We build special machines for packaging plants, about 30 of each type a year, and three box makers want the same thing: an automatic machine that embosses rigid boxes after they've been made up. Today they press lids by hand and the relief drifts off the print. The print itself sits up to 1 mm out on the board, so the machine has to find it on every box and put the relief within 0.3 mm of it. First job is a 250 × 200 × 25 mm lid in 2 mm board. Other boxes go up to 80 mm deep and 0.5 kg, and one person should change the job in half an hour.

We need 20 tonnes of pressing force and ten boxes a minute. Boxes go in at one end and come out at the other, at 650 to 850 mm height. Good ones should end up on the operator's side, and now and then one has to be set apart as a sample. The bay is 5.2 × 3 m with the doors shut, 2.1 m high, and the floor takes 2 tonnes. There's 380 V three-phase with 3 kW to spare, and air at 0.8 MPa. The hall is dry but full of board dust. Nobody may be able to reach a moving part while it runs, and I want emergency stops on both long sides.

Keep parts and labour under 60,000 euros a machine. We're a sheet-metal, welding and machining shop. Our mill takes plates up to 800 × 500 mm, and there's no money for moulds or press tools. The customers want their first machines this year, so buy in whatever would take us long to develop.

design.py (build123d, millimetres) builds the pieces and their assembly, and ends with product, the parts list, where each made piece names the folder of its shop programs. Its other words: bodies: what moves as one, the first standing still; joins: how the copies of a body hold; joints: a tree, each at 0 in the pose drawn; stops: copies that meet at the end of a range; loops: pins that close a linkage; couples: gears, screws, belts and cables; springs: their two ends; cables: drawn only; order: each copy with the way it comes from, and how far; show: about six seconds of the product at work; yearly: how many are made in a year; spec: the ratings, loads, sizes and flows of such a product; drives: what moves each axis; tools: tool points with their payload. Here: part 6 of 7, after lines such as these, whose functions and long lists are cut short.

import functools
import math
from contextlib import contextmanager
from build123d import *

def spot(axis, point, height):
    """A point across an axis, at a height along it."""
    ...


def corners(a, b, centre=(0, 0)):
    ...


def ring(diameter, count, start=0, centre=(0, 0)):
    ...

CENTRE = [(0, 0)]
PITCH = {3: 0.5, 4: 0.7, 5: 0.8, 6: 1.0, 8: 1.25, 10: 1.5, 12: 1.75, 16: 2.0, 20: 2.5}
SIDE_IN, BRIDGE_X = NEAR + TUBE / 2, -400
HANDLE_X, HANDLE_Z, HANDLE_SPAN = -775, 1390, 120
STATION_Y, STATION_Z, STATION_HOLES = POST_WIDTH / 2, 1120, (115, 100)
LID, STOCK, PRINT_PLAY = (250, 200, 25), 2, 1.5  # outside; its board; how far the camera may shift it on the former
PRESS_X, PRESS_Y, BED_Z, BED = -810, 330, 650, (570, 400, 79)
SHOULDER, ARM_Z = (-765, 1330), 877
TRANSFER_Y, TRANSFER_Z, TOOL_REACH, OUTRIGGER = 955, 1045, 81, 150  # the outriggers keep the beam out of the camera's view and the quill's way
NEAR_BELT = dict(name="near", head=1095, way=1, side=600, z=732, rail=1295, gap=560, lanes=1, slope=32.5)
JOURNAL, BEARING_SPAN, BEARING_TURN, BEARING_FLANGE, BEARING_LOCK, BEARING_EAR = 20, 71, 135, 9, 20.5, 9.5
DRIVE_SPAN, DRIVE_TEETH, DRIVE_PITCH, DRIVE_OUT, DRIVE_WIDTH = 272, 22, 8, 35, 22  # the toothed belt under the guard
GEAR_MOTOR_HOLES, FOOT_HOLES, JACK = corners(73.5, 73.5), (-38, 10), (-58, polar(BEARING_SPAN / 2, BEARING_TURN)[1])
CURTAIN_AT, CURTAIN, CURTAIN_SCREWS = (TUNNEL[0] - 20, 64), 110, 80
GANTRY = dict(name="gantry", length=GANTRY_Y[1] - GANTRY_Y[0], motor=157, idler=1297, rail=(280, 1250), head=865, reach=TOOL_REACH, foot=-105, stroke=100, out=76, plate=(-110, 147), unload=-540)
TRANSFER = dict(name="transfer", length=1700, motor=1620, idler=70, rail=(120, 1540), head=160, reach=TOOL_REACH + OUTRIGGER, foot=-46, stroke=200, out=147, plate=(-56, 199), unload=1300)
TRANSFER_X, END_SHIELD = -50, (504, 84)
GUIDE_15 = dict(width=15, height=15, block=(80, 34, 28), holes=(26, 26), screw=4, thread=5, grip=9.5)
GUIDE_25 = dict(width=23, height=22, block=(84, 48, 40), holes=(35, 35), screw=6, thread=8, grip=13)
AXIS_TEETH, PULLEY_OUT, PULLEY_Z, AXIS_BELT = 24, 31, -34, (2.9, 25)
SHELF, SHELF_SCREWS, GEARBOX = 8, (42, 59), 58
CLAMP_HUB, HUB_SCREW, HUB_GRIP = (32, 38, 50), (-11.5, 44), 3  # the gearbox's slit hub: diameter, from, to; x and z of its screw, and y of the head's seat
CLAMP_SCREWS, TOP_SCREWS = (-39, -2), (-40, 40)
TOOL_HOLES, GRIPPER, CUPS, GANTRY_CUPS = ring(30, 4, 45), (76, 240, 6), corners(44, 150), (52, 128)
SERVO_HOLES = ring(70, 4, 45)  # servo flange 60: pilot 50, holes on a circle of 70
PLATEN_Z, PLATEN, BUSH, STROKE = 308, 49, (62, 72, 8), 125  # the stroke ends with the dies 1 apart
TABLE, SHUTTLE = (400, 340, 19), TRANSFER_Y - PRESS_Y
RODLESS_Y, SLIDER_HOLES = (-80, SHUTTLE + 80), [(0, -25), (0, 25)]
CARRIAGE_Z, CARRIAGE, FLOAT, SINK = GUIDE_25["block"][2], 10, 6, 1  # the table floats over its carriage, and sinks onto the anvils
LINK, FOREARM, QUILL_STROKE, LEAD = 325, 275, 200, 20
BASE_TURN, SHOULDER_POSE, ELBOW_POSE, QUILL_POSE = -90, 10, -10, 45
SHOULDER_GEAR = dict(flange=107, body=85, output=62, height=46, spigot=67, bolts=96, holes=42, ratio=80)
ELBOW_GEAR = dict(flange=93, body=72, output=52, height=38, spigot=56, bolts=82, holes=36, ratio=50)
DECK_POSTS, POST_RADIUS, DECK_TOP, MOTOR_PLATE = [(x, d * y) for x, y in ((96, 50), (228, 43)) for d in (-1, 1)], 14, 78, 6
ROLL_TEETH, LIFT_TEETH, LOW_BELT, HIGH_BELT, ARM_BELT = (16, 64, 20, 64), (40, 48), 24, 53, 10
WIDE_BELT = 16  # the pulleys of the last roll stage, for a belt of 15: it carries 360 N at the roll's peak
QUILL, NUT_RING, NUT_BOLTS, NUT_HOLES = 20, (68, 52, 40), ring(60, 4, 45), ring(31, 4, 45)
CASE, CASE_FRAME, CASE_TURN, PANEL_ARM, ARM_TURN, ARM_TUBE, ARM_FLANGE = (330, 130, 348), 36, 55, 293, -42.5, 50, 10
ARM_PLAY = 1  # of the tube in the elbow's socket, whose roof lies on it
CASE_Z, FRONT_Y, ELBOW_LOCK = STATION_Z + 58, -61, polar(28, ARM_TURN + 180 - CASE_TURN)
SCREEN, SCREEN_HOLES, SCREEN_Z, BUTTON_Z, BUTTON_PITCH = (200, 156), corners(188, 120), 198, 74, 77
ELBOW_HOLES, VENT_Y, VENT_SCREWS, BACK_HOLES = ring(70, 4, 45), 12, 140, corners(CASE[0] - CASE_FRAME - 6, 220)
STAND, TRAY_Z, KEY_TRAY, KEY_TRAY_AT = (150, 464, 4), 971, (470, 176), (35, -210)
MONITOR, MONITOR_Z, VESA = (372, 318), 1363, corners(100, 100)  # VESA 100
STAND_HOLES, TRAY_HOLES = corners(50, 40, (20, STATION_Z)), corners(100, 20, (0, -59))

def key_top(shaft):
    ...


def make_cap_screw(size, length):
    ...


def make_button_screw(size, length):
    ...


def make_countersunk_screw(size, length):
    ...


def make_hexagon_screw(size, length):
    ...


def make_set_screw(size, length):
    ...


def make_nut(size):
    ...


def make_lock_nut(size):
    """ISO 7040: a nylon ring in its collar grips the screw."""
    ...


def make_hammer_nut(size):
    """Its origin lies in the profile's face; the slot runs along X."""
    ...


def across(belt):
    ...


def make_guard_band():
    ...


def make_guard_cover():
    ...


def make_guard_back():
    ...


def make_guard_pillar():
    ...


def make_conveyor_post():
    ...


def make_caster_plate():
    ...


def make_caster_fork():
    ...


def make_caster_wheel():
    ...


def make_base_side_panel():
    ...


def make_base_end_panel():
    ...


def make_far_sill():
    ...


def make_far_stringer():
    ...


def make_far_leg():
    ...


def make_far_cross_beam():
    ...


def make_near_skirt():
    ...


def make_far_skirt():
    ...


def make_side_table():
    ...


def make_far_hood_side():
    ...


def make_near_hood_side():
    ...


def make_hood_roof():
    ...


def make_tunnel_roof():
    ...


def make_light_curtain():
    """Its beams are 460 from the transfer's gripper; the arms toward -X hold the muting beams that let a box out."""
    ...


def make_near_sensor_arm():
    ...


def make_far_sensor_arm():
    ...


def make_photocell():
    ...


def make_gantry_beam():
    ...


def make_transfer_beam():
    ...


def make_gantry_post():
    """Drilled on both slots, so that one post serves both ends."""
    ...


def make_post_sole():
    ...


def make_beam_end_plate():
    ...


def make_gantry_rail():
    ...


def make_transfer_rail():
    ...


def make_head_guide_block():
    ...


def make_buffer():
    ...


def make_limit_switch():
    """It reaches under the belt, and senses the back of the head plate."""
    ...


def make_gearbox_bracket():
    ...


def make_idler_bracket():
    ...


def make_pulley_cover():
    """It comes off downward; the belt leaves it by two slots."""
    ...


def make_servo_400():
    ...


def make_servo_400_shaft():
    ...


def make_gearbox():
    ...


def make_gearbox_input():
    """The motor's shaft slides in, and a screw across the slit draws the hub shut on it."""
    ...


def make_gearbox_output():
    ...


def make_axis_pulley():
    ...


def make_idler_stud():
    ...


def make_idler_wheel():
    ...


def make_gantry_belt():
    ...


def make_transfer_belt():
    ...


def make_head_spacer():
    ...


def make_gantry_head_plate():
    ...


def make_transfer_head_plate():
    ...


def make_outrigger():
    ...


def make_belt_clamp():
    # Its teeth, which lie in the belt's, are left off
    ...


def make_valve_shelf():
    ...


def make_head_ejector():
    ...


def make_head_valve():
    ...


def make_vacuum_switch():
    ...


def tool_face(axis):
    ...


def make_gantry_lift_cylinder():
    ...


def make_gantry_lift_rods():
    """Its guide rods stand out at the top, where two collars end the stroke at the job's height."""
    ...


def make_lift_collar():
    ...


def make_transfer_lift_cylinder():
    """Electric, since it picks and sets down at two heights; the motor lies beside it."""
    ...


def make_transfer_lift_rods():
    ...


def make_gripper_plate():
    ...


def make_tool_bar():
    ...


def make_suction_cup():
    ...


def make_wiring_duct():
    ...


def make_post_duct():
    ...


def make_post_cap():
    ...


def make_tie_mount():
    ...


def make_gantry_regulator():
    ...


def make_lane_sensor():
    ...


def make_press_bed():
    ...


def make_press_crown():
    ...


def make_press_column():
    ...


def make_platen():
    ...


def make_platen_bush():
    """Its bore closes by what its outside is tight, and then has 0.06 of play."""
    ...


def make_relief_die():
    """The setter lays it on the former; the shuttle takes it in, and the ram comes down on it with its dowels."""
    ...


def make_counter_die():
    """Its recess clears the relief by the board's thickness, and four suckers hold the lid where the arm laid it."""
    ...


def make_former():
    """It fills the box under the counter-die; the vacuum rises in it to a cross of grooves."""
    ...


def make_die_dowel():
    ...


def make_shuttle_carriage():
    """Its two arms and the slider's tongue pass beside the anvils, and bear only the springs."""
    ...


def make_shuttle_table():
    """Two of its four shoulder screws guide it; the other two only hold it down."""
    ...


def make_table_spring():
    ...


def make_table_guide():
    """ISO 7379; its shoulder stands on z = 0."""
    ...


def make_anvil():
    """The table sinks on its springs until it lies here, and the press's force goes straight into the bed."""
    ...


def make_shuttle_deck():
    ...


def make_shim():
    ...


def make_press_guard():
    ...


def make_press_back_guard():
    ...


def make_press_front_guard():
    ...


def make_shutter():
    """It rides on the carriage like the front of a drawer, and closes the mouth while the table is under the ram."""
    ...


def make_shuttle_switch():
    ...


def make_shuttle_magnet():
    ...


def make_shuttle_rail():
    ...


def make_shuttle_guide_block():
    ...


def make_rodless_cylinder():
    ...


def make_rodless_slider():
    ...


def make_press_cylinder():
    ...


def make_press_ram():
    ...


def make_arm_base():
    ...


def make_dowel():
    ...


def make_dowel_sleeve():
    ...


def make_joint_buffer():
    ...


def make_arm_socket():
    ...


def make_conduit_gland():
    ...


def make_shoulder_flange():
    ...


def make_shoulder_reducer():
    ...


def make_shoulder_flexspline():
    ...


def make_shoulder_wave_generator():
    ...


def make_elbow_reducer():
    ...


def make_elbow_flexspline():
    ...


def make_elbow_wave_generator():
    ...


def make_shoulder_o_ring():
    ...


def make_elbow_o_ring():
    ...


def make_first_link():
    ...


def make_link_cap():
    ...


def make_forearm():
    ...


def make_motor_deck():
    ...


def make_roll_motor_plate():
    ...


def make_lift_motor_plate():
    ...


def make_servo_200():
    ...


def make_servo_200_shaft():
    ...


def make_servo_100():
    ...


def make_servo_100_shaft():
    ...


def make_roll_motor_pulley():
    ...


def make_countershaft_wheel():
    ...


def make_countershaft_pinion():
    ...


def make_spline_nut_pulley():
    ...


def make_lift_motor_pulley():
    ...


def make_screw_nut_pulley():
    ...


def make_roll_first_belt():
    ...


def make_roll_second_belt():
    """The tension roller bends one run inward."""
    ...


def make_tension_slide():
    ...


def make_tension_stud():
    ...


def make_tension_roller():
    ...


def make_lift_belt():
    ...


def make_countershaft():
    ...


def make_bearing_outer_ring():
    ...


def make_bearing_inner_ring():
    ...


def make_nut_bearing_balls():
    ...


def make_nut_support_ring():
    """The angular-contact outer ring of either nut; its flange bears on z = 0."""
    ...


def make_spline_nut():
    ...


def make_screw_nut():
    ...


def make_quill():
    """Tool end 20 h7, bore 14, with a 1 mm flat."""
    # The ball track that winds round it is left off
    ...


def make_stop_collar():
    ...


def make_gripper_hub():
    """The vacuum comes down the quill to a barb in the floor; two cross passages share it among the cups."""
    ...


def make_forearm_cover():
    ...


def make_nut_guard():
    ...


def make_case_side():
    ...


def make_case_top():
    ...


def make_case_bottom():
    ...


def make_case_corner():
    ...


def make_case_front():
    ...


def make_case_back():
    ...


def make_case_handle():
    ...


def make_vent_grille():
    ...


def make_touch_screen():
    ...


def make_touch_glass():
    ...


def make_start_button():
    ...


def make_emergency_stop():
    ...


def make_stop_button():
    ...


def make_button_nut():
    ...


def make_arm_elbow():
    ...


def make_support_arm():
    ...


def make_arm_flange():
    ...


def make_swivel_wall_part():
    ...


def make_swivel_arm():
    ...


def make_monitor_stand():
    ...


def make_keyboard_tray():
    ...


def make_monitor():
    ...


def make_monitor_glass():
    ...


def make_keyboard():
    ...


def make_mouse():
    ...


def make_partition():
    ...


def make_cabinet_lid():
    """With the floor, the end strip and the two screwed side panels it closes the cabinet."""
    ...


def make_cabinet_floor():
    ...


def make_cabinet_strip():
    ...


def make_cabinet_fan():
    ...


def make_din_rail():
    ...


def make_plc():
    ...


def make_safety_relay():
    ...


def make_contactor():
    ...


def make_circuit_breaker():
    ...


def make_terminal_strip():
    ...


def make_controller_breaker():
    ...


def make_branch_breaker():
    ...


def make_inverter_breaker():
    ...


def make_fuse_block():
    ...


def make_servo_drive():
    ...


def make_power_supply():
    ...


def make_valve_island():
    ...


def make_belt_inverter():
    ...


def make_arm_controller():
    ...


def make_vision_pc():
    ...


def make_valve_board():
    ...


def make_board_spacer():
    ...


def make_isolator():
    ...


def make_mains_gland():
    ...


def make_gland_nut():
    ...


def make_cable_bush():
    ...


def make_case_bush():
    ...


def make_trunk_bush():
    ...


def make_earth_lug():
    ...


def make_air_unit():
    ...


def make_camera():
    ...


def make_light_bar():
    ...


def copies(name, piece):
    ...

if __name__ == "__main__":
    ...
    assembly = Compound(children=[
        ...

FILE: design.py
        *copies("Guard band", make_guard_band()),  # Guard band
        *copies("Guard cover", make_guard_cover()),  # Guard cover
        *copies("Guard back", make_guard_back()),  # Guard back
        *copies("Guard pillar", make_guard_pillar()),  # Guard pillar
        *copies("Conveyor post", make_conveyor_post()),  # Conveyor post
        *copies("Caster plate", make_caster_plate()),  # Caster plate
        *copies("Caster fork", make_caster_fork()),  # Caster fork
        *copies("Caster wheel", make_caster_wheel()),  # Caster wheel
        *copies("Base side panel", make_base_side_panel()),  # Base side panel
        *copies("Base end panel", make_base_end_panel()),  # Base end panel
        *copies("Far sill", make_far_sill()),  # Far sill
        *copies("Far stringer", make_far_stringer()),  # Far stringer
        *copies("Far leg", make_far_leg()),  # Far leg
        *copies("Far cross beam", make_far_cross_beam()),  # Far cross beam
        *copies("Near skirt", make_near_skirt()),  # Near skirt
        *copies("Far skirt", make_far_skirt()),  # Far skirt
        *copies("Side table", make_side_table()),  # Side table
        *copies("Near hood side", make_near_hood_side()),  # Near hood side
        *copies("Far hood side", make_far_hood_side()),  # Far hood side
        *copies("Hood roof", make_hood_roof()),  # Hood roof
        *copies("Tunnel roof", make_tunnel_roof()),  # Tunnel roof
        *copies("Near sensor arm", make_near_sensor_arm()),  # Near sensor arm
        *copies("Far sensor arm", make_far_sensor_arm()),  # Far sensor arm
        *copies("Photocell", make_photocell()),  # Photocell
        *copies("Gantry beam", make_gantry_beam()),  # Gantry beam
        *copies("Transfer beam", make_transfer_beam()),  # Transfer beam
        *copies("Gantry post", make_gantry_post()),  # Gantry post
        *copies("Post sole", make_post_sole()),  # Post sole
        *copies("Beam end plate", make_beam_end_plate()),  # Beam end plate
        *copies("Gantry rail", make_gantry_rail()),  # Gantry rail
        *copies("Transfer rail", make_transfer_rail()),  # Transfer rail
        *copies("Head guide block", make_head_guide_block()),  # Head guide block
        *copies("Buffer", make_buffer()),  # Buffer
        *copies("Limit switch", make_limit_switch()),  # Limit switch
        *copies("Gearbox bracket", make_gearbox_bracket()),  # Gearbox bracket
        *copies("Idler bracket", make_idler_bracket()),  # Idler bracket
        *copies("Pulley cover", make_pulley_cover()),  # Pulley cover
        *copies("Servo 400", make_servo_400()),  # Servo 400
        *copies("Servo 400 shaft", make_servo_400_shaft()),  # Servo 400 shaft
        *copies("Gearbox", make_gearbox()),  # Gearbox
        *copies("Gearbox input", make_gearbox_input()),  # Gearbox input
        *copies("Gearbox output", make_gearbox_output()),  # Gearbox output
        *copies("Axis pulley", make_axis_pulley()),  # Axis pulley
        *copies("Idler stud", make_idler_stud()),  # Idler stud
        *copies("Idler wheel", make_idler_wheel()),  # Idler wheel
        *copies("Gantry belt", make_gantry_belt()),  # Gantry belt
        *copies("Transfer belt", make_transfer_belt()),  # Transfer belt
        *copies("Head spacer", make_head_spacer()),  # Head spacer
        *copies("Gantry head plate", make_gantry_head_plate()),  # Gantry head plate
        *copies("Transfer head plate", make_transfer_head_plate()),  # Transfer head plate
        *copies("Outrigger", make_outrigger()),  # Outrigger
        *copies("Belt clamp", make_belt_clamp()),  # Belt clamp
        *copies("Valve shelf", make_valve_shelf()),  # Valve shelf
        *copies("Head valve", make_head_valve()),  # Head valve
        *copies("Head ejector", make_head_ejector()),  # Head ejector
        *copies("Vacuum switch", make_vacuum_switch()),  # Vacuum switch
        *copies("Gantry lift cylinder", make_gantry_lift_cylinder()),  # Gantry lift cylinder
        *copies("Gantry lift rods", make_gantry_lift_rods()),  # Gantry lift rods
        *copies("Lift collar", make_lift_collar()),  # Lift collar
        *copies("Transfer lift cylinder", make_transfer_lift_cylinder()),  # Transfer lift cylinder
        *copies("Transfer lift rods", make_transfer_lift_rods()),  # Transfer lift rods
        *copies("Gripper plate", make_gripper_plate()),  # Gripper plate
        *copies("Tool bar", make_tool_bar()),  # Tool bar
        *copies("Suction cup", make_suction_cup()),  # Suction cup
        *copies("Wiring duct", make_wiring_duct()),  # Wiring duct
        *copies("Post duct", make_post_duct()),  # Post duct
        *copies("Post cap", make_post_cap()),  # Post cap
        *copies("Tie mount", make_tie_mount()),  # Tie mount
        *copies("Gantry regulator", make_gantry_regulator()),  # Gantry regulator
        *copies("Lane sensor", make_lane_sensor()),  # Lane sensor
        *copies("Press bed", make_press_bed()),  # Press bed
        *copies("Press crown", make_press_crown()),  # Press crown
        *copies("Press column", make_press_column()),  # Press column
        *copies("Platen", make_platen()),  # Platen
        *copies("Platen bush", make_platen_bush()),  # Platen bush
        *copies("Relief die", make_relief_die()),  # Relief die
        *copies("Counter-die", make_counter_die()),  # Counter-die
        *copies("Former", make_former()),  # Former

        *copies("Die dowel", make_die_dowel()),  # Die dowel
        *copies("Shuttle carriage", make_shuttle_carriage()),  # Shuttle carriage
        *copies("Shuttle table", make_shuttle_table()),  # Shuttle table
        *copies("Table spring", make_table_spring()),  # Table spring
        *copies("Table guide", make_table_guide()),  # Table guide
        *copies("Anvil", make_anvil()),  # Anvil
        *copies("Shuttle deck", make_shuttle_deck()),  # Shuttle deck
        *copies("Shim", make_shim()),  # Shim
        *copies("Press guard", make_press_guard()),  # Press guard
        *copies("Press back guard", make_press_back_guard()),  # Press back guard
        *copies("Press front guard", make_press_front_guard()),  # Press front guard
        *copies("Shutter", make_shutter()),  # Shutter
        *copies("Shuttle switch", make_shuttle_switch()),  # Shuttle switch
        *copies("Shuttle magnet", make_shuttle_magnet()),  # Shuttle magnet
        *copies("Light curtain", make_light_curtain()),  # Light curtain
        *copies("Shuttle rail", make_shuttle_rail()),  # Shuttle rail
        *copies("Shuttle guide block", make_shuttle_guide_block()),  # Shuttle guide block
        *copies("Rodless cylinder", make_rodless_cylinder()),  # Rodless cylinder
        *copies("Rodless slider", make_rodless_slider()),  # Rodless slider
        *copies("Press cylinder", make_press_cylinder()),  # Press cylinder
        *copies("Press ram", make_press_ram()),  # Press ram
        *copies("Arm base", make_arm_base()),  # Arm base
        *copies("Dowel", make_dowel()),  # Dowel
        *copies("Dowel sleeve", make_dowel_sleeve()),  # Dowel sleeve
        *copies("Joint buffer", make_joint_buffer()),  # Joint buffer
        *copies("Arm socket", make_arm_socket()),  # Arm socket
        *copies("Conduit gland", make_conduit_gland()),  # Conduit gland
        *copies("Shoulder flange", make_shoulder_flange()),  # Shoulder flange
        *copies("Shoulder reducer", make_shoulder_reducer()),  # Shoulder reducer
        *copies("Shoulder flexspline", make_shoulder_flexspline()),  # Shoulder flexspline
        *copies("Shoulder wave generator", make_shoulder_wave_generator()),  # Shoulder wave generator
        *copies("Elbow reducer", make_elbow_reducer()),  # Elbow reducer
        *copies("Elbow flexspline", make_elbow_flexspline()),  # Elbow flexspline
        *copies("Elbow wave generator", make_elbow_wave_generator()),  # Elbow wave generator
        *copies("Shoulder O-ring", make_shoulder_o_ring()),  # Shoulder O-ring
        *copies("Elbow O-ring", make_elbow_o_ring()),  # Elbow O-ring
        *copies("First link", make_first_link()),  # First link
        *copies("Link cap", make_link_cap()),  # Link cap
        *copies("Forearm", make_forearm()),  # Forearm
        *copies("Motor deck", make_motor_deck()),  # Motor deck
        *copies("Roll motor plate", make_roll_motor_plate()),  # Roll motor plate
        *copies("Lift motor plate", make_lift_motor_plate()),  # Lift motor plate
        *copies("Servo 200", make_servo_200()),  # Servo 200
        *copies("Servo 200 shaft", make_servo_200_shaft()),  # Servo 200 shaft
        *copies("Servo 100", make_servo_100()),  # Servo 100
        *copies("Servo 100 shaft", make_servo_100_shaft()),  # Servo 100 shaft
        *copies("Roll motor pulley", make_roll_motor_pulley()),  # Roll motor pulley
        *copies("Countershaft wheel", make_countershaft_wheel()),  # Countershaft wheel
        *copies("Countershaft pinion", make_countershaft_pinion()),  # Countershaft pinion
        *copies("Spline nut pulley", make_spline_nut_pulley()),  # Spline nut pulley
        *copies("Lift motor pulley", make_lift_motor_pulley()),  # Lift motor pulley
        *copies("Screw nut pulley", make_screw_nut_pulley()),  # Screw nut pulley
        *copies("Roll first belt", make_roll_first_belt()),  # Roll first belt
        *copies("Roll second belt", make_roll_second_belt()),  # Roll second belt
        *copies("Tension slide", make_tension_slide()),  # Tension slide
        *copies("Tension stud", make_tension_stud()),  # Tension stud
        *copies("Tension roller", make_tension_roller()),  # Tension roller
        *copies("Lift belt", make_lift_belt()),  # Lift belt
        *copies("Countershaft", make_countershaft()),  # Countershaft
        *copies("Bearing outer ring", make_bearing_outer_ring()),  # Bearing outer ring
        *copies("Bearing inner ring", make_bearing_inner_ring()),  # Bearing inner ring
        *copies("Nut bearing balls", make_nut_bearing_balls()),  # Nut bearing balls
        *copies("Nut support ring", make_nut_support_ring()),  # Nut support ring
        *copies("Spline nut", make_spline_nut()),  # Spline nut
        *copies("Screw nut", make_screw_nut()),  # Screw nut
        *copies("Quill", make_quill()),  # Quill
        *copies("Stop collar", make_stop_collar()),  # Stop collar
        *copies("Gripper hub", make_gripper_hub()),  # Gripper hub
        *copies("Forearm cover", make_forearm_cover()),  # Forearm cover
        *copies("Nut guard", make_nut_guard()),  # Nut guard
        *copies("Case side", make_case_side()),  # Case side
        *copies("Case top", make_case_top()),  # Case top
        *copies("Case bottom", make_case_bottom()),  # Case bottom
        *copies("Case corner", make_case_corner()),  # Case corner
        *copies("Case front", make_case_front()),  # Case front
        *copies("Case back", make_case_back()),  # Case back
        *copies("Case handle", make_case_handle()),  # Case handle
        *copies("Vent grille", make_vent_grille()),  # Vent grille
        *copies("Touch screen", make_touch_screen()),  # Touch screen
        *copies("Touch glass", make_touch_glass()),  # Touch glass
        *copies("Start button", make_start_button()),  # Start button
        *copies("Emergency stop", make_emergency_stop()),  # Emergency stop
        *copies("Stop button", make_stop_button()),  # Stop button
        *copies("Button nut", make_button_nut()),  # Button nut
        *copies("Arm elbow", make_arm_elbow()),  # Arm elbow
        *copies("Support arm", make_support_arm()),  # Support arm
        *copies("Arm flange", make_arm_flange()),  # Arm flange
        *copies("Swivel wall part", make_swivel_wall_part()),  # Swivel wall part
        *copies("Swivel arm", make_swivel_arm()),  # Swivel arm
        *copies("Monitor stand", make_monitor_stand()),  # Monitor stand
        *copies("Keyboard tray", make_keyboard_tray()),  # Keyboard tray
        *copies("Monitor", make_monitor()),  # Monitor
        *copies("Monitor glass", make_monitor_glass()),  # Monitor glass
        *copies("Keyboard", make_keyboard()),  # Keyboard
        *copies("Mouse", make_mouse()),  # Mouse
        *copies("Partition", make_partition()),  # Partition
        *copies("Cabinet lid", make_cabinet_lid()),  # Cabinet lid
        *copies("Cabinet floor", make_cabinet_floor()),  # Cabinet floor
        *copies("Cabinet strip", make_cabinet_strip()),  # Cabinet strip
        *copies("Cabinet fan", make_cabinet_fan()),  # Cabinet fan
        *copies("DIN rail", make_din_rail()),  # DIN rail
        *copies("PLC", make_plc()),  # PLC
        *copies("Safety relay", make_safety_relay()),  # Safety relay
        *copies("Contactor", make_contactor()),  # Contactor
        *copies("Circuit breaker", make_circuit_breaker()),  # Circuit breaker
        *copies("Controller breaker", make_controller_breaker()),  # Controller breaker
        *copies("Branch breaker", make_branch_breaker()),  # Branch breaker
        *copies("Inverter breaker", make_inverter_breaker()),  # Inverter breaker
        *copies("Terminal strip", make_terminal_strip()),  # Terminal strip
        *copies("Fuse block", make_fuse_block()),  # Fuse block
        *copies("Servo drive", make_servo_drive()),  # Servo drive
        *copies("Power supply", make_power_supply()),  # Power supply
        *copies("Valve island", make_valve_island()),  # Valve island
        *copies("Belt inverter", make_belt_inverter()),  # Belt inverter
        *copies("Arm controller", make_arm_controller()),  # Arm controller
        *copies("Vision PC", make_vision_pc()),  # Vision PC
        *copies("Valve board", make_valve_board()),  # Valve board
        *copies("Board spacer", make_board_spacer()),  # Board spacer
        *copies("Isolator", make_isolator()),  # Isolator
        *copies("Mains gland", make_mains_gland()),  # Mains gland
        *copies("Gland nut", make_gland_nut()),  # Gland nut
        *copies("Cable bush", make_cable_bush()),  # Cable bush
        *copies("Case bush", make_case_bush()),  # Case bush
        *copies("Trunk bush", make_trunk_bush()),  # Trunk bush
        *copies("Earth lug", make_earth_lug()),  # Earth lug
        *copies("Air unit", make_air_unit()),  # Air unit
        *copies("Camera", make_camera()),  # Camera
        *copies("Light bar", make_light_bar()),  # Light bar
        *copies("Button screw M4x6", make_button_screw(4, 6)),  # Button screw M4x6
        *copies("Button screw M4x8", make_button_screw(4, 8)),  # Button screw M4x8
        *copies("Button screw M4x10", make_button_screw(4, 10)),  # Button screw M4x10
        *copies("Button screw M4x12", make_button_screw(4, 12)),  # Button screw M4x12
        *copies("Button screw M5x10", make_button_screw(5, 10)),  # Button screw M5x10
        *copies("Button screw M5x16", make_button_screw(5, 16)),  # Button screw M5x16
        *copies("Button screw M6x10", make_button_screw(6, 10)),  # Button screw M6x10
        *copies("Button screw M6x12", make_button_screw(6, 12)),  # Button screw M6x12
        *copies("Button screw M6x16", make_button_screw(6, 16)),  # Button screw M6x16
        *copies("Button screw M6x25", make_button_screw(6, 25)),  # Button screw M6x25
        *copies("Button screw M6x30", make_button_screw(6, 30)),  # Button screw M6x30
        *copies("Button screw M8x20", make_button_screw(8, 20)),  # Button screw M8x20
        *copies("Cap screw M3x6", make_cap_screw(3, 6)),  # Cap screw M3x6
        *copies("Cap screw M3x8", make_cap_screw(3, 8)),  # Cap screw M3x8
        *copies("Cap screw M4x8", make_cap_screw(4, 8)),  # Cap screw M4x8
        *copies("Cap screw M4x10", make_cap_screw(4, 10)),  # Cap screw M4x10
        *copies("Cap screw M4x12", make_cap_screw(4, 12)),  # Cap screw M4x12
        *copies("Cap screw M4x14", make_cap_screw(4, 14)),  # Cap screw M4x14
        *copies("Cap screw M4x20", make_cap_screw(4, 20)),  # Cap screw M4x20
        *copies("Cap screw M4x35", make_cap_screw(4, 35)),  # Cap screw M4x35
        *copies("Cap screw M5x10", make_cap_screw(5, 10)),  # Cap screw M5x10
        *copies("Cap screw M5x12", make_cap_screw(5, 12)),  # Cap screw M5x12
        *copies("Cap screw M5x14", make_cap_screw(5, 14)),  # Cap screw M5x14
        *copies("Cap screw M5x16", make_cap_screw(5, 16)),  # Cap screw M5x16
        *copies("Cap screw M5x18", make_cap_screw(5, 18)),  # Cap screw M5x18
        *copies("Cap screw M5x20", make_cap_screw(5, 20)),  # Cap screw M5x20
        *copies("Cap screw M5x25", make_cap_screw(5, 25)),  # Cap screw M5x25
        *copies("Cap screw M5x35", make_cap_screw(5, 35)),  # Cap screw M5x35
        *copies("Cap screw M6x10", make_cap_screw(6, 10)),  # Cap screw M6x10
        *copies("Cap screw M6x14", make_cap_screw(6, 14)),  # Cap screw M6x14
        *copies("Cap screw M6x16", make_cap_screw(6, 16)),  # Cap screw M6x16
        *copies("Cap screw M6x18", make_cap_screw(6, 18)),  # Cap screw M6x18
        *copies("Cap screw M6x20", make_cap_screw(6, 20)),  # Cap screw M6x20
        *copies("Cap screw M6x25", make_cap_screw(6, 25)),  # Cap screw M6x25
        *copies("Cap screw M6x35", make_cap_screw(6, 35)),  # Cap screw M6x35
        *copies("Cap screw M6x50", make_cap_screw(6, 50)),  # Cap screw M6x50
        *copies("Cap screw M6x70", make_cap_screw(6, 70)),  # Cap screw M6x70
        *copies("Cap screw M6x100", make_cap_screw(6, 100)),  # Cap screw M6x100
        *copies("Cap screw M8x16", make_cap_screw(8, 16)),  # Cap screw M8x16
        *copies("Cap screw M8x25", make_cap_screw(8, 25)),  # Cap screw M8x25
        *copies("Cap screw M8x30", make_cap_screw(8, 30)),  # Cap screw M8x30
        *copies("Cap screw M8x45", make_cap_screw(8, 45)),  # Cap screw M8x45
        *copies("Cap screw M8x55", make_cap_screw(8, 55)),  # Cap screw M8x55
        *copies("Cap screw M10x25", make_cap_screw(10, 25)),  # Cap screw M10x25
        *copies("Cap screw M20x60", make_cap_screw(20, 60)),  # Cap screw M20x60
        *copies("Cap screw M20x70", make_cap_screw(20, 70)),  # Cap screw M20x70
        *copies("Cap screw M20x100", make_cap_screw(20, 100)),  # Cap screw M20x100
        *copies("Countersunk screw M8x25", make_countersunk_screw(8, 25)),  # Countersunk screw M8x25
        *copies("Hammer nut M4", make_hammer_nut(4)),  # Hammer nut M4
        *copies("Hammer nut M6", make_hammer_nut(6)),  # Hammer nut M6
        *copies("Hexagon screw M6x45", make_hexagon_screw(6, 45)),  # Hexagon screw M6x45
        *copies("Lock nut M5", make_lock_nut(5)),  # Lock nut M5
        *copies("Nut M8", make_nut(8)),  # Nut M8
        *copies("Nut M16", make_nut(16)),  # Nut M16
        *copies("Set screw M3x5", make_set_screw(3, 5)),  # Set screw M3x5
        *copies("Set screw M4x5", make_set_screw(4, 5)),  # Set screw M4x5
        *copies("Set screw M4x6", make_set_screw(4, 6)),  # Set screw M4x6
        *copies("Set screw M5x8", make_set_screw(5, 8)),  # Set screw M5x8
        *copies("Set screw M6x10", make_set_screw(6, 10)),  # Set screw M6x10
        *copies("Set screw M8x20", make_set_screw(8, 20)),  # Set screw M8x20
    ])


# ---- The product -----------------------------------------------------------------------------------------

STEEL, PANEL, PROFILE, ALUMINIUM = "mild steel S235", "steel DC01", "aluminium 6063-T6", "aluminium 6061-T6"
WHITE, BLUE, GREY, CREAM, CREAM_PLASTIC, SMOKE = "#e9ebef paint", "#1f3352 paint", "#7c858c paint", "#d6d6c8 paint", "#d6d6c8 plastic", "#39434d clear"


def made(folder, material, finish):
    return {"folder": folder, "material": material, "finish": finish}


def threads(size, start, end, at=CENTRE, axis="z", male=False, pitch=None):
    return [{"male": male, "d": size, "pitch": pitch or PITCH[size], "from": spot(axis, p, start), "to": spot(axis, p, end)} for p in at]


def reach(x, y):
    dx, dy = x - SHOULDER[0], y - SHOULDER[1]
    bend = math.acos((dx * dx + dy * dy - LINK**2 - FOREARM**2) / (2 * LINK * FOREARM))
    swing = math.atan2(dy, dx) + math.atan2(FOREARM * math.sin(bend), LINK + FOREARM * math.cos(bend))
    return {"shoulder": round(math.degrees(swing) - SHOULDER_POSE, 1), "elbow": round(-math.degrees(bend) - ELBOW_POSE, 1), "roll": round(math.degrees(bend - swing), 1)}


OVER_SHUTTLE, OVER_LANE, SECOND_LANE, FIRST_LANE = TRANSFER_X - TRANSFER["head"] - PRESS_X, TRANSFER["unload"], -70, GANTRY["unload"]
PICK = reach(BRIDGE_X, NEAR_BELT["side"] + across(NEAR_BELT) / 2)
QUILL_PICK, QUILL_PLACE, QUILL_UP, TRANSFER_PICK, TRANSFER_PLACE = -7, 23, 95, 30, -32  # the cups' bellows give 2
TRANSFER_UP, GANTRY_UP, DIES_MEET = TRANSFER["out"], GANTRY["out"], STROKE - STOCK
SHOW = [
    {"move": {"transfer lift": TRANSFER_UP, "gantry lift": GANTRY_UP, "quill": QUILL_UP}, "seconds": 0.4},
    {"move": {"transfer": OVER_LANE, "near belt": -720, "gantry": SECOND_LANE}, "seconds": 1.4},
    {"move": PICK, "seconds": 0.5},
    {"move": {"quill": QUILL_PICK, "gantry lift": 0}, "seconds": 0.25},
    {"move": {"quill": QUILL_UP, "gantry lift": GANTRY_UP}, "seconds": 0.25},
    {"move": {**reach(PRESS_X, TRANSFER_Y), "gantry": FIRST_LANE}, "seconds": 0.6},
    {"move": {"quill": QUILL_PLACE, "gantry lift": 0}, "seconds": 0.25},
    {"move": {"quill": QUILL_UP, "gantry lift": GANTRY_UP}, "seconds": 0.25},
    {"move": {"shuttle": SHUTTLE, "shoulder": 0, "elbow": 0, "roll": 0, "far belt": -600, "gantry": SECOND_LANE}, "seconds": 0.9},
    {"move": {"ram": DIES_MEET, "transfer": OVER_SHUTTLE}, "seconds": 0.8},
    {"move": {"ram": DIES_MEET + SINK, "table": SINK}, "seconds": 0.3},
    {"move": {"ram": 0, "table": 0}, "seconds": 0.7},
    {"move": {"shuttle": 0}, "seconds": 0.8},
    {"move": {"transfer lift": TRANSFER_PICK}, "seconds": 0.35},
    {"move": {"transfer lift": TRANSFER_UP}, "seconds": 0.35},
    {"move": {"transfer": OVER_LANE}, "seconds": 0.8},
    {"move": {"transfer lift": TRANSFER_PLACE}, "seconds": 0.5},
    {"move": {"transfer lift": TRANSFER_UP, "far belt": -900}, "seconds": 0.5},
]

PATCH = "with thread lock patch"  # polyamide, to DIN 267-28, on the screws that clamp thin sheet or plastic; it stays soft and cracks no plastic

product = {
    "name": "Camera-registered rigid box embossing cell",
    "yearly": 30,
    "pieces": {
        "Washer": {"bought": "ISO7089 M6"},
        "Parallel key 5": {"bought": "parallel key DIN 6885 A 5 x 5 x 20", "finish": "steel", "grams": 4},
        "Parallel key 6": {"bought": "parallel key DIN 6885 A 6 x 6 x 18", "finish": "steel", "grams": 5},
        "Clinch nut": {"bought": "CLINCH M4"},
        "Hose barb": {"bought": "barb fitting M5 for hose 6 x 4, with sealing ring", "finish": "brass", "grams": 2, "threads": threads(5, 0, -4, male=True)},
        "Levelling foot": {"bought": "levelling foot M16 x 130, base 80", "finish": "chrome", "grams": 380, "threads": threads(16, 45, 150, male=True)},
        "Corner bracket": {"bought": "die-cast corner bracket 80 x 80 x 40 for slot 8", "finish": "aluminium", "grams": 150},
        "Floor rail": made("floor_rail", STEEL, BLUE),
        "Inner floor rail": made("inner_floor_rail", STEEL, BLUE),
        "Waist rail": made("waist_rail", STEEL, BLUE),
        "Top rail": made("top_rail", STEEL, BLUE),
        "Front post": made("front_post", STEEL, BLUE),
        "Rear post": made("rear_post", STEEL, BLUE),
        "Jamb": made("jamb", STEEL, BLUE),
        "Door post": made("door_post", STEEL, BLUE),
        "Opening post": made("opening_post", STEEL, BLUE),
        "Cross rail": made("cross_rail", STEEL, BLUE),
        "Hinge rail": made("hinge_rail", STEEL, BLUE),
        "Camera bridge": made("camera_bridge", STEEL, BLUE),
        "Hanger": made("hanger", STEEL, BLUE),
        "Short floor bar": made("short_floor_bar", STEEL, BLUE),
        "Long floor bar": made("long_floor_bar", STEEL, BLUE),
        "Stand leg": made("stand_leg", STEEL, BLUE),
        "Stand runner": made("stand_runner", STEEL, BLUE),
        "Deck riser": made("deck_riser", STEEL, BLUE),
        "Foot pad": made("foot_pad", STEEL, BLUE),
        "Pedestal sole": made("pedestal_sole", STEEL, BLUE),
        "Pedestal column": made("pedestal_column", STEEL, BLUE),
        "Pedestal plate": made("pedestal_plate", STEEL, BLUE),
        "Pivot lug": made("pivot_lug", STEEL, BLUE),
        "Flap stop": made("flap_stop", STEEL, BLUE),
        "Pivot pin": made("pivot_pin", "steel C45", "blackened steel"),
        "Header": made("header", PANEL, BLUE),
        "Post skin": made("post_skin", PANEL, BLUE),
        "Near low housing": made("near_low_housing", PANEL, WHITE),
        "Far low housing": made("far_low_housing", PANEL, WHITE),
        "Near infeed guard": made("near_infeed_guard", PANEL, WHITE),
        "Far infeed guard": made("far_infeed_guard", PANEL, WHITE),
        "Under-belt guard": made("under_belt_guard", PANEL, WHITE),
        "Flap": made("flap", PANEL, BLUE),
        "Hinge backing": made("hinge_backing", STEEL, BLUE),
        "Flap pane": made("flap_pane", "acrylic", SMOKE),
        "Hinge fixed leaf": {"bought": "stainless butt hinge 90 x 66", "finish": "chrome", "grams": 70},
        "Hinge moving leaf": {"bought": "stainless butt hinge 90 x 66", "finish": "chrome", "grams": 60},
        "Gas spring tube": {"bought": "gas spring 8/18, 280 N, stroke 220, with eyes", "finish": "black paint", "grams": 170},
        "Gas spring rod": {"bought": "gas spring 8/18, 280 N, stroke 220, with eyes", "finish": "chrome", "grams": 130},
        "Stay post": made("stay_post", STEEL, BLUE),
        "Stay stud": made("stay_stud", STEEL, BLUE),
        "Window door": made("window_door", PANEL, WHITE),
        "Handle door": made("handle_door", PANEL, WHITE),
        "Door window": made("door_window", "acrylic", "white plastic"),
        "Glazing tape": {"bought": "double-sided acrylic foam tape 12 x 1", "material": "foam", "finish": "white plastic", "grams": 20},
        "Door handle": {"bought": "polyamide bow handle, 120 centres, M6 inserts", "finish": "black plastic", "grams": 70, "threads": threads(6, 0, 12, [(0, -HANDLE_SPAN / 2), (0, HANDLE_SPAN / 2)])},
        "Top pivot": {"bought": "pivot hinge leaf with pin 8", "finish": "zinc steel", "grams": 45},
        "Door switch": {"bought": "coded safety switch 24 V 5 W, two channels, with guard-locking magnet 300 N", "finish": "#d9b400 plastic", "grams": 150},
        "Door magnet": {"bought": "coded armature plate for a locking safety switch, bonded", "finish": "#d9b400 plastic", "grams": 45},
        "Front lower panel": made("front_lower_panel", PANEL, WHITE),
        "Rear lower panel": made("rear_lower_panel", PANEL, WHITE),
        "Roof": made("roof", PANEL, WHITE),
        "Upper back panel": made("upper_back_panel", PANEL, WHITE),
        "Lower back panel": made("lower_back_panel", PANEL, WHITE),
        "Near rail": made("near_rail", PROFILE, "aluminium"),
        "Far rail": made("far_rail", PROFILE, "aluminium"),
        "Near cross bar": made("near_cross_bar", PROFILE, "aluminium"),
        "Far cross bar": made("far_cross_bar", PROFILE, "aluminium"),
        "Near belt bed": made("near_belt_bed", "galvanised steel DX51D", "zinc steel"),
        "Far belt bed": made("far_belt_bed", "galvanised steel DX51D", "zinc steel"),
        "Near belt": {"bought": "finger-spliced PVC conveyor belt 550 x 3495 x 2", "finish": "black rubber", "grams": 4600, "material": "rubber"},
        "Far belt": {"bought": "finger-spliced PVC conveyor belt 430 x 4460 x 2, one of a matched pair", "finish": "black rubber", "grams": 4600, "material": "rubber"},
        "Near roller tube": made("near_roller_tube", STEEL, "zinc steel"),
        "Far roller tube": made("far_roller_tube", STEEL, "zinc steel"),
        "Journal": made("journal", STEEL, "zinc steel"),
        "Drive journal": made("drive_journal", STEEL, "zinc steel"),
        "End plate": made("end_plate", STEEL, WHITE),
        "Tail plate": made("tail_plate", STEEL, WHITE),
        "End lug": made("end_lug", STEEL, WHITE),
        "Clamp strip": made("clamp_strip", STEEL, "#70757a paint"),
        "Take-up block": made("take_up_block", STEEL, "#9aa3a8 paint"),
        "Flange bearing": {"bought": "two-bolt flange bearing UFL004, bore 20", "finish": "#8e9aa3 paint", "grams": 130},
        "Flange bearing ring": {"bought": "two-bolt flange bearing UFL004, bore 20", "finish": "steel", "grams": 50, "threads": threads(4, JOURNAL / 2, 14, [(0, BEARING_LOCK)], "y")},
        "Near motor plate": made("near_motor_plate", STEEL, WHITE),
        "Far motor plate": made("far_motor_plate", STEEL, WHITE),
        "Motor plate foot": made("motor_plate_foot", STEEL, WHITE),
        "Gear motor": {"bought": "three-phase gear motor 380 V 400 W, 90 frame, 11:1, keyed shaft", "finish": "#5d6870 paint", "grams": 5600, "threads": threads(6, 0, -16, GEAR_MOTOR_HOLES)},
        "Gear motor shaft": {"bought": "three-phase gear motor 380 V 400 W, 90 frame, 11:1, keyed shaft", "finish": "steel", "grams": 230},
        "Drive pulley": {"bought": "timing pulley HTD 8M, 22 teeth, bore 20 with keyway 6", "finish": "steel", "grams": 340, "threads": threads(6, key_top(JOURNAL) + 0.3, 24, [(0, DRIVE_WIDTH / 2)], "x")},
        "Drive belt": {"bought": "timing belt HTD 720-8M-20", "finish": "black rubber", "grams": 85, "material": "rubber"},
        "Guard band": made("guard_band", PANEL, WHITE),
        "Guard cover": made("guard_cover", PANEL, WHITE),
        "Guard back": made("guard_back", PANEL, WHITE),
        "Guard pillar": made("guard_pillar", STEEL, WHITE),
        "Conveyor post": made("conveyor_post", PROFILE, "aluminium"),
        "Caster plate": made("caster_plate", STEEL, "zinc steel"),
        "Caster fork": {"bought": "braked swivel caster 75 with top plate", "finish": "blackened steel", "grams": 420},
        "Caster wheel": {"bought": "braked swivel caster 75 with top plate", "finish": "dark grey rubber", "grams": 160},
        "Base side panel": made("base_side_panel", PANEL, WHITE),
        "Base end panel": made("base_end_panel", PANEL, WHITE),
        "Far sill": made("far_sill", STEEL, WHITE),
        "Far stringer": made("far_stringer", STEEL, WHITE),
        "Far leg": made("far_leg", STEEL, WHITE),
        "Far cross beam": made("far_cross_beam", STEEL, WHITE),
        "Near skirt": made("near_skirt", PANEL, WHITE),
        "Far skirt": made("far_skirt", PANEL, WHITE),
        "Side table": made("side_table", PANEL, WHITE),
        "Near hood side": made("near_hood_side", PANEL, WHITE),
        "Far hood side": made("far_hood_side", PANEL, WHITE),
        "Hood roof": made("hood_roof", PANEL, WHITE),
        "Tunnel roof": made("tunnel_roof", PANEL, WHITE),
        "Near sensor arm": {"bought": "sensor rod 10 x 130 with foot and cross clamp", "finish": "#a8322c paint", "grams": 130},
        "Far sensor arm": {"bought": "sensor rod 10 x 220 with foot and cross clamp", "finish": "#a8322c paint", "grams": 180},
        "Photocell": {"bought": "diffuse photocell 24 V PNP with rod clamp", "finish": "#3f74b5 plastic", "grams": 40},
        "Gantry beam": made("gantry_beam", PROFILE, "aluminium"),
        "Transfer beam": made("transfer_beam", PROFILE, "aluminium"),
        "Gantry post": made("gantry_post", PROFILE, "aluminium"),
        "Post sole": made("post_sole", STEEL, WHITE),
        "Beam end plate": made("beam_end_plate", ALUMINIUM, "#5f7890 paint"),
        "Gantry rail": {"bought": "profile rail guide size 15", "finish": "steel", "grams": 1410},
        "Transfer rail": {"bought": "profile rail guide size 15", "finish": "steel", "grams": 2060},
        "Head guide block": {"bought": "profile rail guide size 15", "finish": "steel", "grams": 240, "threads": threads(4, 28, 28 - GUIDE_15["thread"], corners(*GUIDE_15["holes"]))},
        "Buffer": {"bought": "rubber end stop 20 x 20 x 22 with steel sleeve", "finish": "black plastic", "grams": 15},
        "Limit switch": {"bought": "inductive limit switch M8, 24 V PNP, break contact, on a foot", "finish": "#c9a227 plastic", "grams": 35},
        "Gearbox bracket": made("gearbox_bracket", ALUMINIUM, "#2a2724 paint"),
        "Idler bracket": made("idler_bracket", ALUMINIUM, "#2a2724 paint"),
        "Pulley cover": made("pulley_cover", "PA12", "black plastic"),
        "Servo 400": {"bought": "AC servo motor 230 V 400 W, flange 60, 17-bit multi-turn absolute encoder", "finish": "#c4c8cc paint", "grams": 1220},
        "Servo 400 shaft": {"bought": "AC servo motor 230 V 400 W, flange 60, 17-bit multi-turn absolute encoder", "finish": "steel", "grams": 80},
        "Gearbox": {"bought": "planetary gearbox 60, 5:1, keyed shaft", "finish": "#2a2724 paint", "grams": 665, "threads": threads(5, 0, 12, SERVO_HOLES) + threads(5, GEARBOX, GEARBOX - 12, SERVO_HOLES)},
        "Gearbox input": {"bought": "planetary gearbox 60, 5:1, keyed shaft", "finish": "steel", "grams": 100, "threads": threads(4, -0.75, -11, [HUB_SCREW], "y")},
        "Gearbox output": {"bought": "planetary gearbox 60, 5:1, keyed shaft", "finish": "steel", "grams": 85},
        "Axis pulley": {"bought": "timing pulley HTD 5M, 24 teeth, bore 14 with keyway 5", "finish": "aluminium", "grams": 70, "threads": threads(5, key_top(14) + 0.3, 17, [(0, 13.5)], "x")},
        "Idler stud": {"bought": "toothed idler HTD 5M, 24 teeth, on ball bearings, stud M8", "finish": "steel", "grams": 40, "threads": threads(8, -PULLEY_Z, SHELF - PULLEY_Z, male=True)},
        "Idler wheel": {"bought": "toothed idler HTD 5M, 24 teeth, on ball bearings, stud M8", "finish": "aluminium", "grams": 80},
        "Gantry belt": {"bought": "timing belt HTD 2400-5M-25", "finish": "black rubber", "grams": 225, "material": "rubber"},
        "Transfer belt": {"bought": "timing belt HTD 3220-5M-25", "finish": "black rubber", "grams": 300, "material": "rubber"},
        "Head spacer": made("head_spacer", ALUMINIUM, "aluminium"),
        "Gantry head plate": made("gantry_head_plate", ALUMINIUM, "#8fa0ad paint"),
        "Transfer head plate": made("transfer_head_plate", ALUMINIUM, "#8fa0ad paint"),
        "Outrigger": made("outrigger", ALUMINIUM, "aluminium"),
        "Belt clamp": {"bought": "toothed clamp plate for belt HTD 5M-25", "finish": "zinc steel", "grams": 105, "threads": threads(4, 0, 6, [(0, z) for z in CLAMP_SCREWS])},
        "Valve shelf": made("valve_shelf", STEEL, "#2a2724 paint"),
        "Head valve": {"bought": "valve block 24 V, two coils of 2 W: 5/2 valve with pilot check valves, and vacuum ejector", "finish": "#33406e plastic", "grams": 190},
        "Head ejector": {"bought": "vacuum ejector 24 V 2 W with check valve", "finish": "#33406e plastic", "grams": 130},
        "Vacuum switch": {"bought": "vacuum switch 24 V PNP with display", "finish": "#8a3a3c plastic", "grams": 60},
        "Gantry lift cylinder": {"bought": "guided air cylinder 20 x 100 with long guide rods and reed switches", "finish": "#aab6be paint", "grams": 900},
        "Gantry lift rods": {"bought": "guided air cylinder 20 x 100 with long guide rods and reed switches", "finish": "steel", "grams": 420, "threads": threads(4, tool_face(GANTRY), tool_face(GANTRY) + 10, TOOL_HOLES)},
        "Lift collar": {"bought": "slit clamp collar 12 x 24 x 10 with urethane bumper", "finish": "blackened steel", "grams": 24},
        "Transfer lift cylinder": {"bought": "guided electric cylinder 24 V 50 W, stroke 200, 70 N, with brake, absolute encoder and built-in driver", "finish": "#aab6be paint", "grams": 1900},
        "Transfer lift rods": {"bought": "guided electric cylinder 24 V 50 W, stroke 200, 70 N, with brake, absolute encoder and built-in driver", "finish": "steel", "grams": 660, "threads": threads(4, tool_face(TRANSFER), tool_face(TRANSFER) + 10, TOOL_HOLES)},
        "Gripper plate": made("gripper_plate", ALUMINIUM, "aluminium"),
        "Tool bar": made("tool_bar", ALUMINIUM, "aluminium"),
        "Suction cup": {"bought": "bellows suction cup 20 on a stem M8 with hose barb", "finish": "#e4e6e8 plastic", "grams": 22, "threads": threads(8, 2, 18, male=True)},
        "Wiring duct": {"bought": "slotted wiring duct 25 x 25 with lid", "finish": "#d5d9dc plastic", "grams": 190},
        "Post duct": {"bought": "slotted wiring duct 25 x 25 with lid, 156 long", "finish": "#d5d9dc plastic", "grams": 40},
        "Post cap": {"bought": "end cap 40 x 80 for slot profile", "material": "PA6", "finish": "black plastic", "grams": 12},
        "Tie mount": {"bought": "screw-on mount for cable ties, nylon", "finish": "#e6eaec plastic", "grams": 1},
        "Gantry regulator": {"bought": "air filter-regulator G1/4 with bracket", "finish": "#5b4a3c plastic", "grams": 380},
        "Lane sensor": {"bought": "diffuse sensor 24 V PNP in a dome", "finish": "#4a565e plastic", "grams": 70},
        "Press bed": made("press_bed", "structural steel S355", GREY),
        "Press crown": made("press_crown", "structural steel S355", GREY),
        "Press column": made("press_column", "steel C45", "steel"),
        "Platen": made("platen", "structural steel S355", GREY),
        "Platen bush": made("platen_bush", "phosphor bronze", "bronze"),
        "Relief die": made("relief_die", "copper", "copper"),
        "Counter-die": made("counter_die", "phenolic laminate", "#8a5a2b plastic"),
        "Former": made("former", ALUMINIUM, "aluminium"),
        "Die dowel": {"bought": "ISO2338 8x24"},
        "Shuttle carriage": made("shuttle_carriage", STEEL, "blackened steel"),
        "Shuttle table": made("shuttle_table", STEEL, "blackened steel"),
        "Table spring": made("table_spring", "spring steel", "steel"),
        "Table guide": {"bought": "shoulder screw ISO 7379 10 x 25, M8", "finish": "blackened steel", "grams": 28, "threads": threads(8, 0, -13, male=True)},
        "Anvil": made("anvil", "alloy steel 42CrMo4", "blackened steel"),
        "Shuttle deck": made("shuttle_deck", STEEL, GREY),
        "Shim": {"bought": "laminated steel shim 40 x 40 x 1, peels by 0.05", "finish": "steel", "grams": 12},
        "Press guard": made("press_guard", PANEL, GREY),
        "Press back guard": made("press_back_guard", PANEL, GREY),
        "Press front guard": made("press_front_guard", PANEL, GREY),
        "Shutter": made("shutter", PANEL, GREY),
        "Shuttle switch": {"bought": "coded safety switch 24 V, two channels", "finish": "#d9b400 plastic", "grams": 25},
        "Shuttle magnet": {"bought": "coded magnet for a small safety switch, self-adhesive", "finish": "#d9b400 plastic", "grams": 8},
        "Light curtain": {"bought": "safety light curtain 24 V, sender and receiver, 90 high, finger resolution, with muting arms", "finish": "#d9b400 paint", "grams": 400, "threads": threads(5, 0, 10, [(0, d * CURTAIN_SCREWS / 2) for d in (-1, 1)])},
        "Shuttle rail": {"bought": "profile rail guide size 25", "finish": "steel", "grams": 3200},
        "Shuttle guide block": {"bought": "profile rail guide size 25", "finish": "steel", "grams": 510, "threads": threads(6, CARRIAGE_Z, CARRIAGE_Z - GUIDE_25["thread"], corners(*GUIDE_25["holes"]))},
        "Rodless cylinder": {"bought": "rodless air cylinder 25 x 625 with shock absorbers and reed switches", "finish": "aluminium", "grams": 1900},
        "Rodless slider": {"bought": "rodless air cylinder 25 x 625 with shock absorbers and reed switches", "finish": "aluminium", "grams": 250, "threads": threads(6, CARRIAGE_Z, CARRIAGE_Z - 8.5, SLIDER_HOLES)},
        "Press cylinder": {"bought": "air-over-oil booster cylinder 25 t, stroke 125, power stroke 10, with fall lock", "finish": "#c9ccd0 paint", "grams": 88000},
        "Press ram": {"bought": "air-over-oil booster cylinder 25 t, stroke 125, power stroke 10, with fall lock", "finish": "chrome", "grams": 11000, "threads": threads(20, 0, 40)},
        "Arm base": made("arm_base", "aluminium A356", CREAM),
        "Dowel": {"bought": "ISO2338 6x24"},
        "Dowel sleeve": {"bought": "hollow dowel 8 m6 x 10, bore 5.5", "finish": "steel", "grams": 2},
        "Joint buffer": {"bought": "screw-in stop 16 x 14, M8, steel core in urethane", "finish": "black plastic", "grams": 15, "threads": threads(8, 0, -10, male=True)},
        "Arm socket": {"bought": "circular panel socket M20, keyed, 24 poles, 10 A", "finish": "chrome", "grams": 45, "threads": threads(20, 0, -9.7, male=True, pitch=1.5)},
        "Conduit gland": {"bought": "swivel conduit gland M25 x 1.5", "finish": "black plastic", "grams": 35, "threads": threads(25, 0, -10, male=True, pitch=1.5)},
        "Shoulder flange": made("shoulder_flange", ALUMINIUM, "aluminium"),
        "Shoulder reducer": {"bought": "strain wave reducer size 25, 80:1, with crossed-roller bearing", "finish": "steel", "grams": 850},
        "Shoulder flexspline": {"bought": "strain wave reducer size 25, 80:1, with crossed-roller bearing", "finish": "steel", "grams": 480, "threads": threads(6, 46, 34, ring(SHOULDER_GEAR["holes"], 6))},
        "Shoulder wave generator": {"bought": "strain wave reducer size 25, 80:1, with crossed-roller bearing", "finish": "steel", "grams": 170},
        "Elbow reducer": {"bought": "strain wave reducer size 20, 50:1, with crossed-roller bearing", "finish": "steel", "grams": 580},
        "Elbow flexspline": {"bought": "strain wave reducer size 20, 50:1, with crossed-roller bearing", "finish": "steel", "grams": 290, "threads": threads(6, 38, 26, ring(ELBOW_GEAR["holes"], 6))},
        "Elbow wave generator": {"bought": "strain wave reducer size 20, 50:1, with crossed-roller bearing", "finish": "steel", "grams": 110},
        "Shoulder O-ring": {"bought": "ORING 67x1.5"},
        "Elbow O-ring": {"bought": "ORING 56x1.5"},
        "First link": made("first_link", ALUMINIUM, CREAM),
        "Link cap": made("link_cap", PANEL, CREAM),
        "Forearm": made("forearm", ALUMINIUM, CREAM),
        "Motor deck": made("motor_deck", ALUMINIUM, "aluminium"),
        "Roll motor plate": made("roll_motor_plate", STEEL, "zinc steel"),
        "Lift motor plate": made("lift_motor_plate", STEEL, "zinc steel"),
        "Servo 200": {"bought": "AC servo motor 230 V 200 W with 24 V holding brake, flange 60, 17-bit multi-turn absolute encoder", "finish": "#2b2d30 paint", "grams": 1170},
        "Servo 200 shaft": {"bought": "AC servo motor 230 V 200 W with 24 V holding brake, flange 60, 17-bit multi-turn absolute encoder", "finish": "steel", "grams": 80},
        "Servo 100": {"bought": "AC servo motor 230 V 100 W, flange 40, 17-bit multi-turn absolute encoder", "finish": "#2b2d30 paint", "grams": 440},
        "Servo 100 shaft": {"bought": "AC servo motor 230 V 100 W, flange 40, 17-bit multi-turn absolute encoder", "finish": "steel", "grams": 28},
        "Roll motor pulley": {"bought": "timing pulley HTD 3M, 16 teeth, bore 8", "finish": "aluminium", "grams": 8, "threads": threads(3, 4, 9, [(0, ARM_BELT + 4.5)], "x")},
        "Countershaft wheel": {"bought": "timing pulley HTD 3M, 64 teeth, bore 10", "finish": "aluminium", "grams": 85, "threads": threads(4, 5, 12, [(0, ARM_BELT + 4.5)], "x")},
        "Countershaft pinion": {"bought": "timing pulley HTD 3M, 20 teeth, for a belt of 15, bore 10", "finish": "aluminium", "grams": 16, "threads": threads(4, 5, 11, [(0, WIDE_BELT + 4.5)], "x")},
        "Spline nut pulley": {"bought": "timing pulley HTD 3M, 64 teeth, for a belt of 15, flange bore 22", "finish": "aluminium", "grams": 100},
        "Lift motor pulley": {"bought": "timing pulley HTD 3M, 40 teeth, bore 14", "finish": "aluminium", "grams": 35, "threads": threads(4, 7, 13, [(0, ARM_BELT + 4.5)], "x")},
        "Screw nut pulley": {"bought": "timing pulley HTD 3M, 48 teeth, flange bore 22", "finish": "aluminium", "grams": 40},
        "Roll first belt": {"bought": "timing belt HTD 243-3M-9", "finish": "black rubber", "grams": 6, "material": "rubber"},
        "Roll second belt": {"bought": "timing belt HTD 447-3M-15", "finish": "black rubber", "grams": 17, "material": "rubber"},
        "Tension slide": made("tension_slide", ALUMINIUM, "aluminium"),
        "Tension stud": {"bought": "flat idler 16 x 17 on ball bearings, stud M6", "finish": "steel", "grams": 11, "threads": threads(6, 0, -9, male=True)},
        "Tension roller": {"bought": "flat idler 16 x 17 on ball bearings, stud M6", "finish": "steel", "grams": 19},
        "Lift belt": {"bought": "timing belt HTD 330-3M-9", "finish": "black rubber", "grams": 8, "material": "rubber"},
        "Countershaft": made("countershaft", "steel C45", "steel"),
        "Bearing outer ring": {"bought": "BEARING 608"},
        "Bearing inner ring": {"bought": "BEARING 608"},
        "Nut bearing balls": {"bought": "rotary-nut ball screw and spline 20, lead 20", "finish": "steel", "grams": 12},
        "Nut support ring": {"bought": "rotary-nut ball screw and spline 20, lead 20", "finish": "steel", "grams": 190},
        "Spline nut": {"bought": "rotary-nut ball screw and spline 20, lead 20", "finish": "steel", "grams": 330, "threads": threads(4, LOW_BELT - 2, LOW_BELT - 12, NUT_HOLES)},

        "Screw nut": {"bought": "rotary-nut ball screw and spline 20, lead 20", "finish": "steel", "grams": 300, "threads": threads(4, DECK_TOP - HIGH_BELT - ARM_BELT - 2, DECK_TOP - HIGH_BELT - ARM_BELT - 12, NUT_HOLES)},
        "Quill": {"bought": "rotary-nut ball screw and spline 20, lead 20", "finish": "steel", "grams": 610},
        "Stop collar": {"bought": "slit clamp collar 20 x 38 x 12 with urethane bumper", "finish": "blackened steel", "grams": 70},
        "Gripper hub": made("gripper_hub", ALUMINIUM, "aluminium"),
        "Forearm cover": made("forearm_cover", "PA12", CREAM_PLASTIC),
        "Nut guard": made("nut_guard", "PA12", "#3c4448 plastic"),
        "Case side": made("case_side", PROFILE, "aluminium"),
        "Case top": made("case_top", PROFILE, "aluminium"),
        "Case bottom": made("case_bottom", PROFILE, "aluminium"),
        "Case corner": made("case_corner", "PA12", "black plastic"),
        "Case front": made("case_front", ALUMINIUM, "aluminium"),
        "Case back": made("case_back", ALUMINIUM, "aluminium"),
        "Case handle": made("case_handle", ALUMINIUM, "#eef1f3 paint"),
        "Vent grille": {"bought": "louvred vent grille 50 x 155 with filter mat", "finish": "black plastic", "grams": 25},
        "Touch screen": {"bought": "7-inch touch panel 24 V 8 W", "finish": "black plastic", "grams": 700, "threads": threads(3, 0, 4.5, SCREEN_HOLES)},
        "Touch glass": {"bought": "7-inch touch panel 24 V 8 W", "finish": "#dfe6f2 plastic", "grams": 40},
        "Start button": {"bought": "push button 22 mm, green, 24 V, two make contacts", "finish": "#1f8f5a plastic", "grams": 35, "threads": threads(22, -3, -14, male=True, pitch=1)},
        "Emergency stop": {"bought": "emergency stop button 22 mm, mushroom 40, 24 V, two break contacts", "finish": "#d2302c plastic", "grams": 60, "threads": threads(22, -2, -14, male=True, pitch=1)},
        "Stop button": {"bought": "push button 22 mm, red, 24 V, one break contact", "finish": "#8c1d22 plastic", "grams": 35, "threads": threads(22, -3, -14, male=True, pitch=1)},
        "Button nut": {"bought": "ring nut M22 x 1", "finish": "black plastic", "grams": 3, "threads": threads(22, 0, 6, pitch=1)},
        "Arm elbow": {"bought": "support-arm elbow coupling for tube 50 x 50", "finish": "#e4e8ec paint", "grams": 900, "threads": threads(6, 0, -16, ELBOW_HOLES) + threads(8, -104, STATION_Z - CASE_Z - ARM_TUBE / 2 - ARM_PLAY, [ELBOW_LOCK])},
        "Support arm": made("support_arm", STEEL, WHITE),
        "Arm flange": made("arm_flange", STEEL, BLUE),
        "Swivel wall part": {"bought": "friction swivel bracket for monitor arms, 15 kg", "finish": "black paint", "grams": 1100},
        "Swivel arm": {"bought": "friction swivel bracket for monitor arms, 15 kg", "finish": "black paint", "grams": 900, "threads": threads(6, STAND[2], STAND[2] + 12, STAND_HOLES, "y")},
        "Monitor stand": made("monitor_stand", STEEL, "black paint"),
        "Keyboard tray": made("keyboard_tray", STEEL, "black paint"),
        "Monitor": {"bought": "17-inch monitor 24 V 20 W with USB hub, VESA 100", "finish": "black plastic", "grams": 2400, "threads": threads(4, 0, 10, VESA)},
        "Monitor glass": {"bought": "17-inch monitor 24 V 20 W with USB hub, VESA 100", "finish": "#1ea0dc plastic", "grams": 300},
        "Keyboard": {"bought": "USB keyboard 5 V", "finish": "black plastic", "grams": 550},
        "Mouse": {"bought": "USB mouse 5 V", "finish": "black plastic", "grams": 90},
        "Partition": made("partition", PANEL, BLUE),
        "Cabinet lid": made("cabinet_lid", PANEL, BLUE),
        "Cabinet floor": made("cabinet_floor", PANEL, BLUE),
        "Cabinet strip": made("cabinet_strip", PANEL, BLUE),
        "Cabinet fan": {"bought": "filter fan 24 V 4 W, 92 x 92, with finger guard", "finish": "#c9ccd0 plastic", "grams": 220},
        "DIN rail": {"bought": "top-hat rail 35 x 7.5, IEC 60715", "finish": "zinc steel", "grams": 190},
        "PLC": {"bought": "PLC 24 V 10 W, 32 inputs, 16 transistor outputs, two pulse axes, Ethernet", "finish": "#3a3f45 plastic", "grams": 550},
        "Safety relay": {"bought": "configurable safety relay 24 V, eight two-channel inputs, monitored reset, eight safe outputs", "finish": "#e0b800 plastic", "grams": 200},
        "Contactor": {"bought": "contactor 400 V 12 A, three poles, coil 24 V", "finish": "#d0d2d4 plastic", "grams": 350},
        "Circuit breaker": {"bought": "circuit breaker 400 V 16 A, three poles", "finish": "#e8e8e6 plastic", "grams": 330},
        "Controller breaker": {"bought": "circuit breaker 230 V 10 A, pole and neutral", "finish": "#e8e8e6 plastic", "grams": 210},
        "Branch breaker": {"bought": "circuit breaker 230 V 4 A, pole and neutral", "finish": "#e8e8e6 plastic", "grams": 210},
        "Inverter breaker": {"bought": "circuit breaker 400 V 4 A, three poles", "finish": "#e8e8e6 plastic", "grams": 330},
        "Terminal strip": {"bought": "feed-through terminals 500 V 24 A with earth blocks, 16 ways", "finish": "#8c9094 plastic", "grams": 160},
        "Fuse block": {"bought": "fuse terminals 24 V, eight ways, 1 to 4 A", "finish": "#3a3f45 plastic", "grams": 150},
        "Servo drive": {"bought": "servo drive 230 V 400 W, 8.5 A peak, with encoder battery, 24 V logic supply and safe torque off", "finish": "#2f3338 plastic", "grams": 900},
        "Power supply": {"bought": "power supply 230 V to 24 V 10 A 240 W", "finish": "aluminium", "grams": 900},
        "Valve island": {"bought": "valve island 24 V 16 W: two monitored press valves in a zone of their own, lock valve, shuttle valve, dump valve and two vacuum ejectors", "finish": "#6d7780 plastic", "grams": 1200},
        "Belt inverter": {"bought": "frequency inverter 380 V 400 W, 2.4 A peak", "finish": "#cfd8dc paint", "grams": 700},
        "Arm controller": {"bought": "four-axis robot controller 230 V 1500 W with servo drivers, brake output, encoder battery and safe torque off", "finish": "#23262a paint", "grams": 7500},
        "Vision PC": {"bought": "fanless industrial computer 24 V 60 W with I/O card", "finish": "#23262a paint", "grams": 2800},
        "Valve board": made("valve_board", "FR4", "green plastic"),
        "Board spacer": {"bought": "STANDOFF M3x10"},
        "Isolator": {"bought": "rotary isolator 400 V 25 A, 22 mm mount, lockable", "finish": "#c8281e plastic", "grams": 150, "threads": threads(22, -2, -14, male=True, pitch=1)},
        "Mains gland": {"bought": "cable gland M25 x 1.5 with strain relief", "finish": "black plastic", "grams": 20, "threads": threads(25, -2, -10, male=True, pitch=1.5)},
        "Gland nut": {"bought": "lock nut M25 x 1.5", "finish": "black plastic", "grams": 4, "threads": threads(25, 0, 6, pitch=1.5)},
        "Cable bush": {"bought": "nylon snap bush for hole 26", "finish": "black plastic", "grams": 2},
        "Case bush": {"bought": "nylon snap bush for hole 26 in a wall of 3", "finish": "black plastic", "grams": 2},
        "Trunk bush": {"bought": "nylon snap bush for hole 70", "finish": "black plastic", "grams": 9},
        "Earth lug": {"bought": "ring lug M4 for the earth wire, with toothed lock washer", "finish": "zinc steel", "grams": 2},
        "Air unit": {"bought": "air filter-regulator G1/2 with gauge and pressure switch, 0.8 MPa", "finish": "#4a5560 paint", "grams": 800, "threads": threads(5, 0, 10, [(-30, 0), (30, 0)])},
        "Camera": {"bought": "5-megapixel CCD camera 24 V 4 W, GigE, with C-mount lens and foot", "finish": "black paint", "grams": 260},
        "Light bar": {"bought": "LED bar light 24 V 12 W, 400 long", "finish": "aluminium", "grams": 520},
        "Button screw M4x6": {"bought": f"ISO7380 M4x6 {PATCH}"},
        "Button screw M4x8": {"bought": f"ISO7380 M4x8 {PATCH}"},
        "Button screw M4x10": {"bought": f"ISO7380 M4x10 {PATCH}"},
        "Button screw M4x12": {"bought": "ISO7380 M4x12"},
        "Button screw M5x10": {"bought": f"ISO7380 M5x10 {PATCH}"},
        "Button screw M5x16": {"bought": "ISO7380 M5x16"},
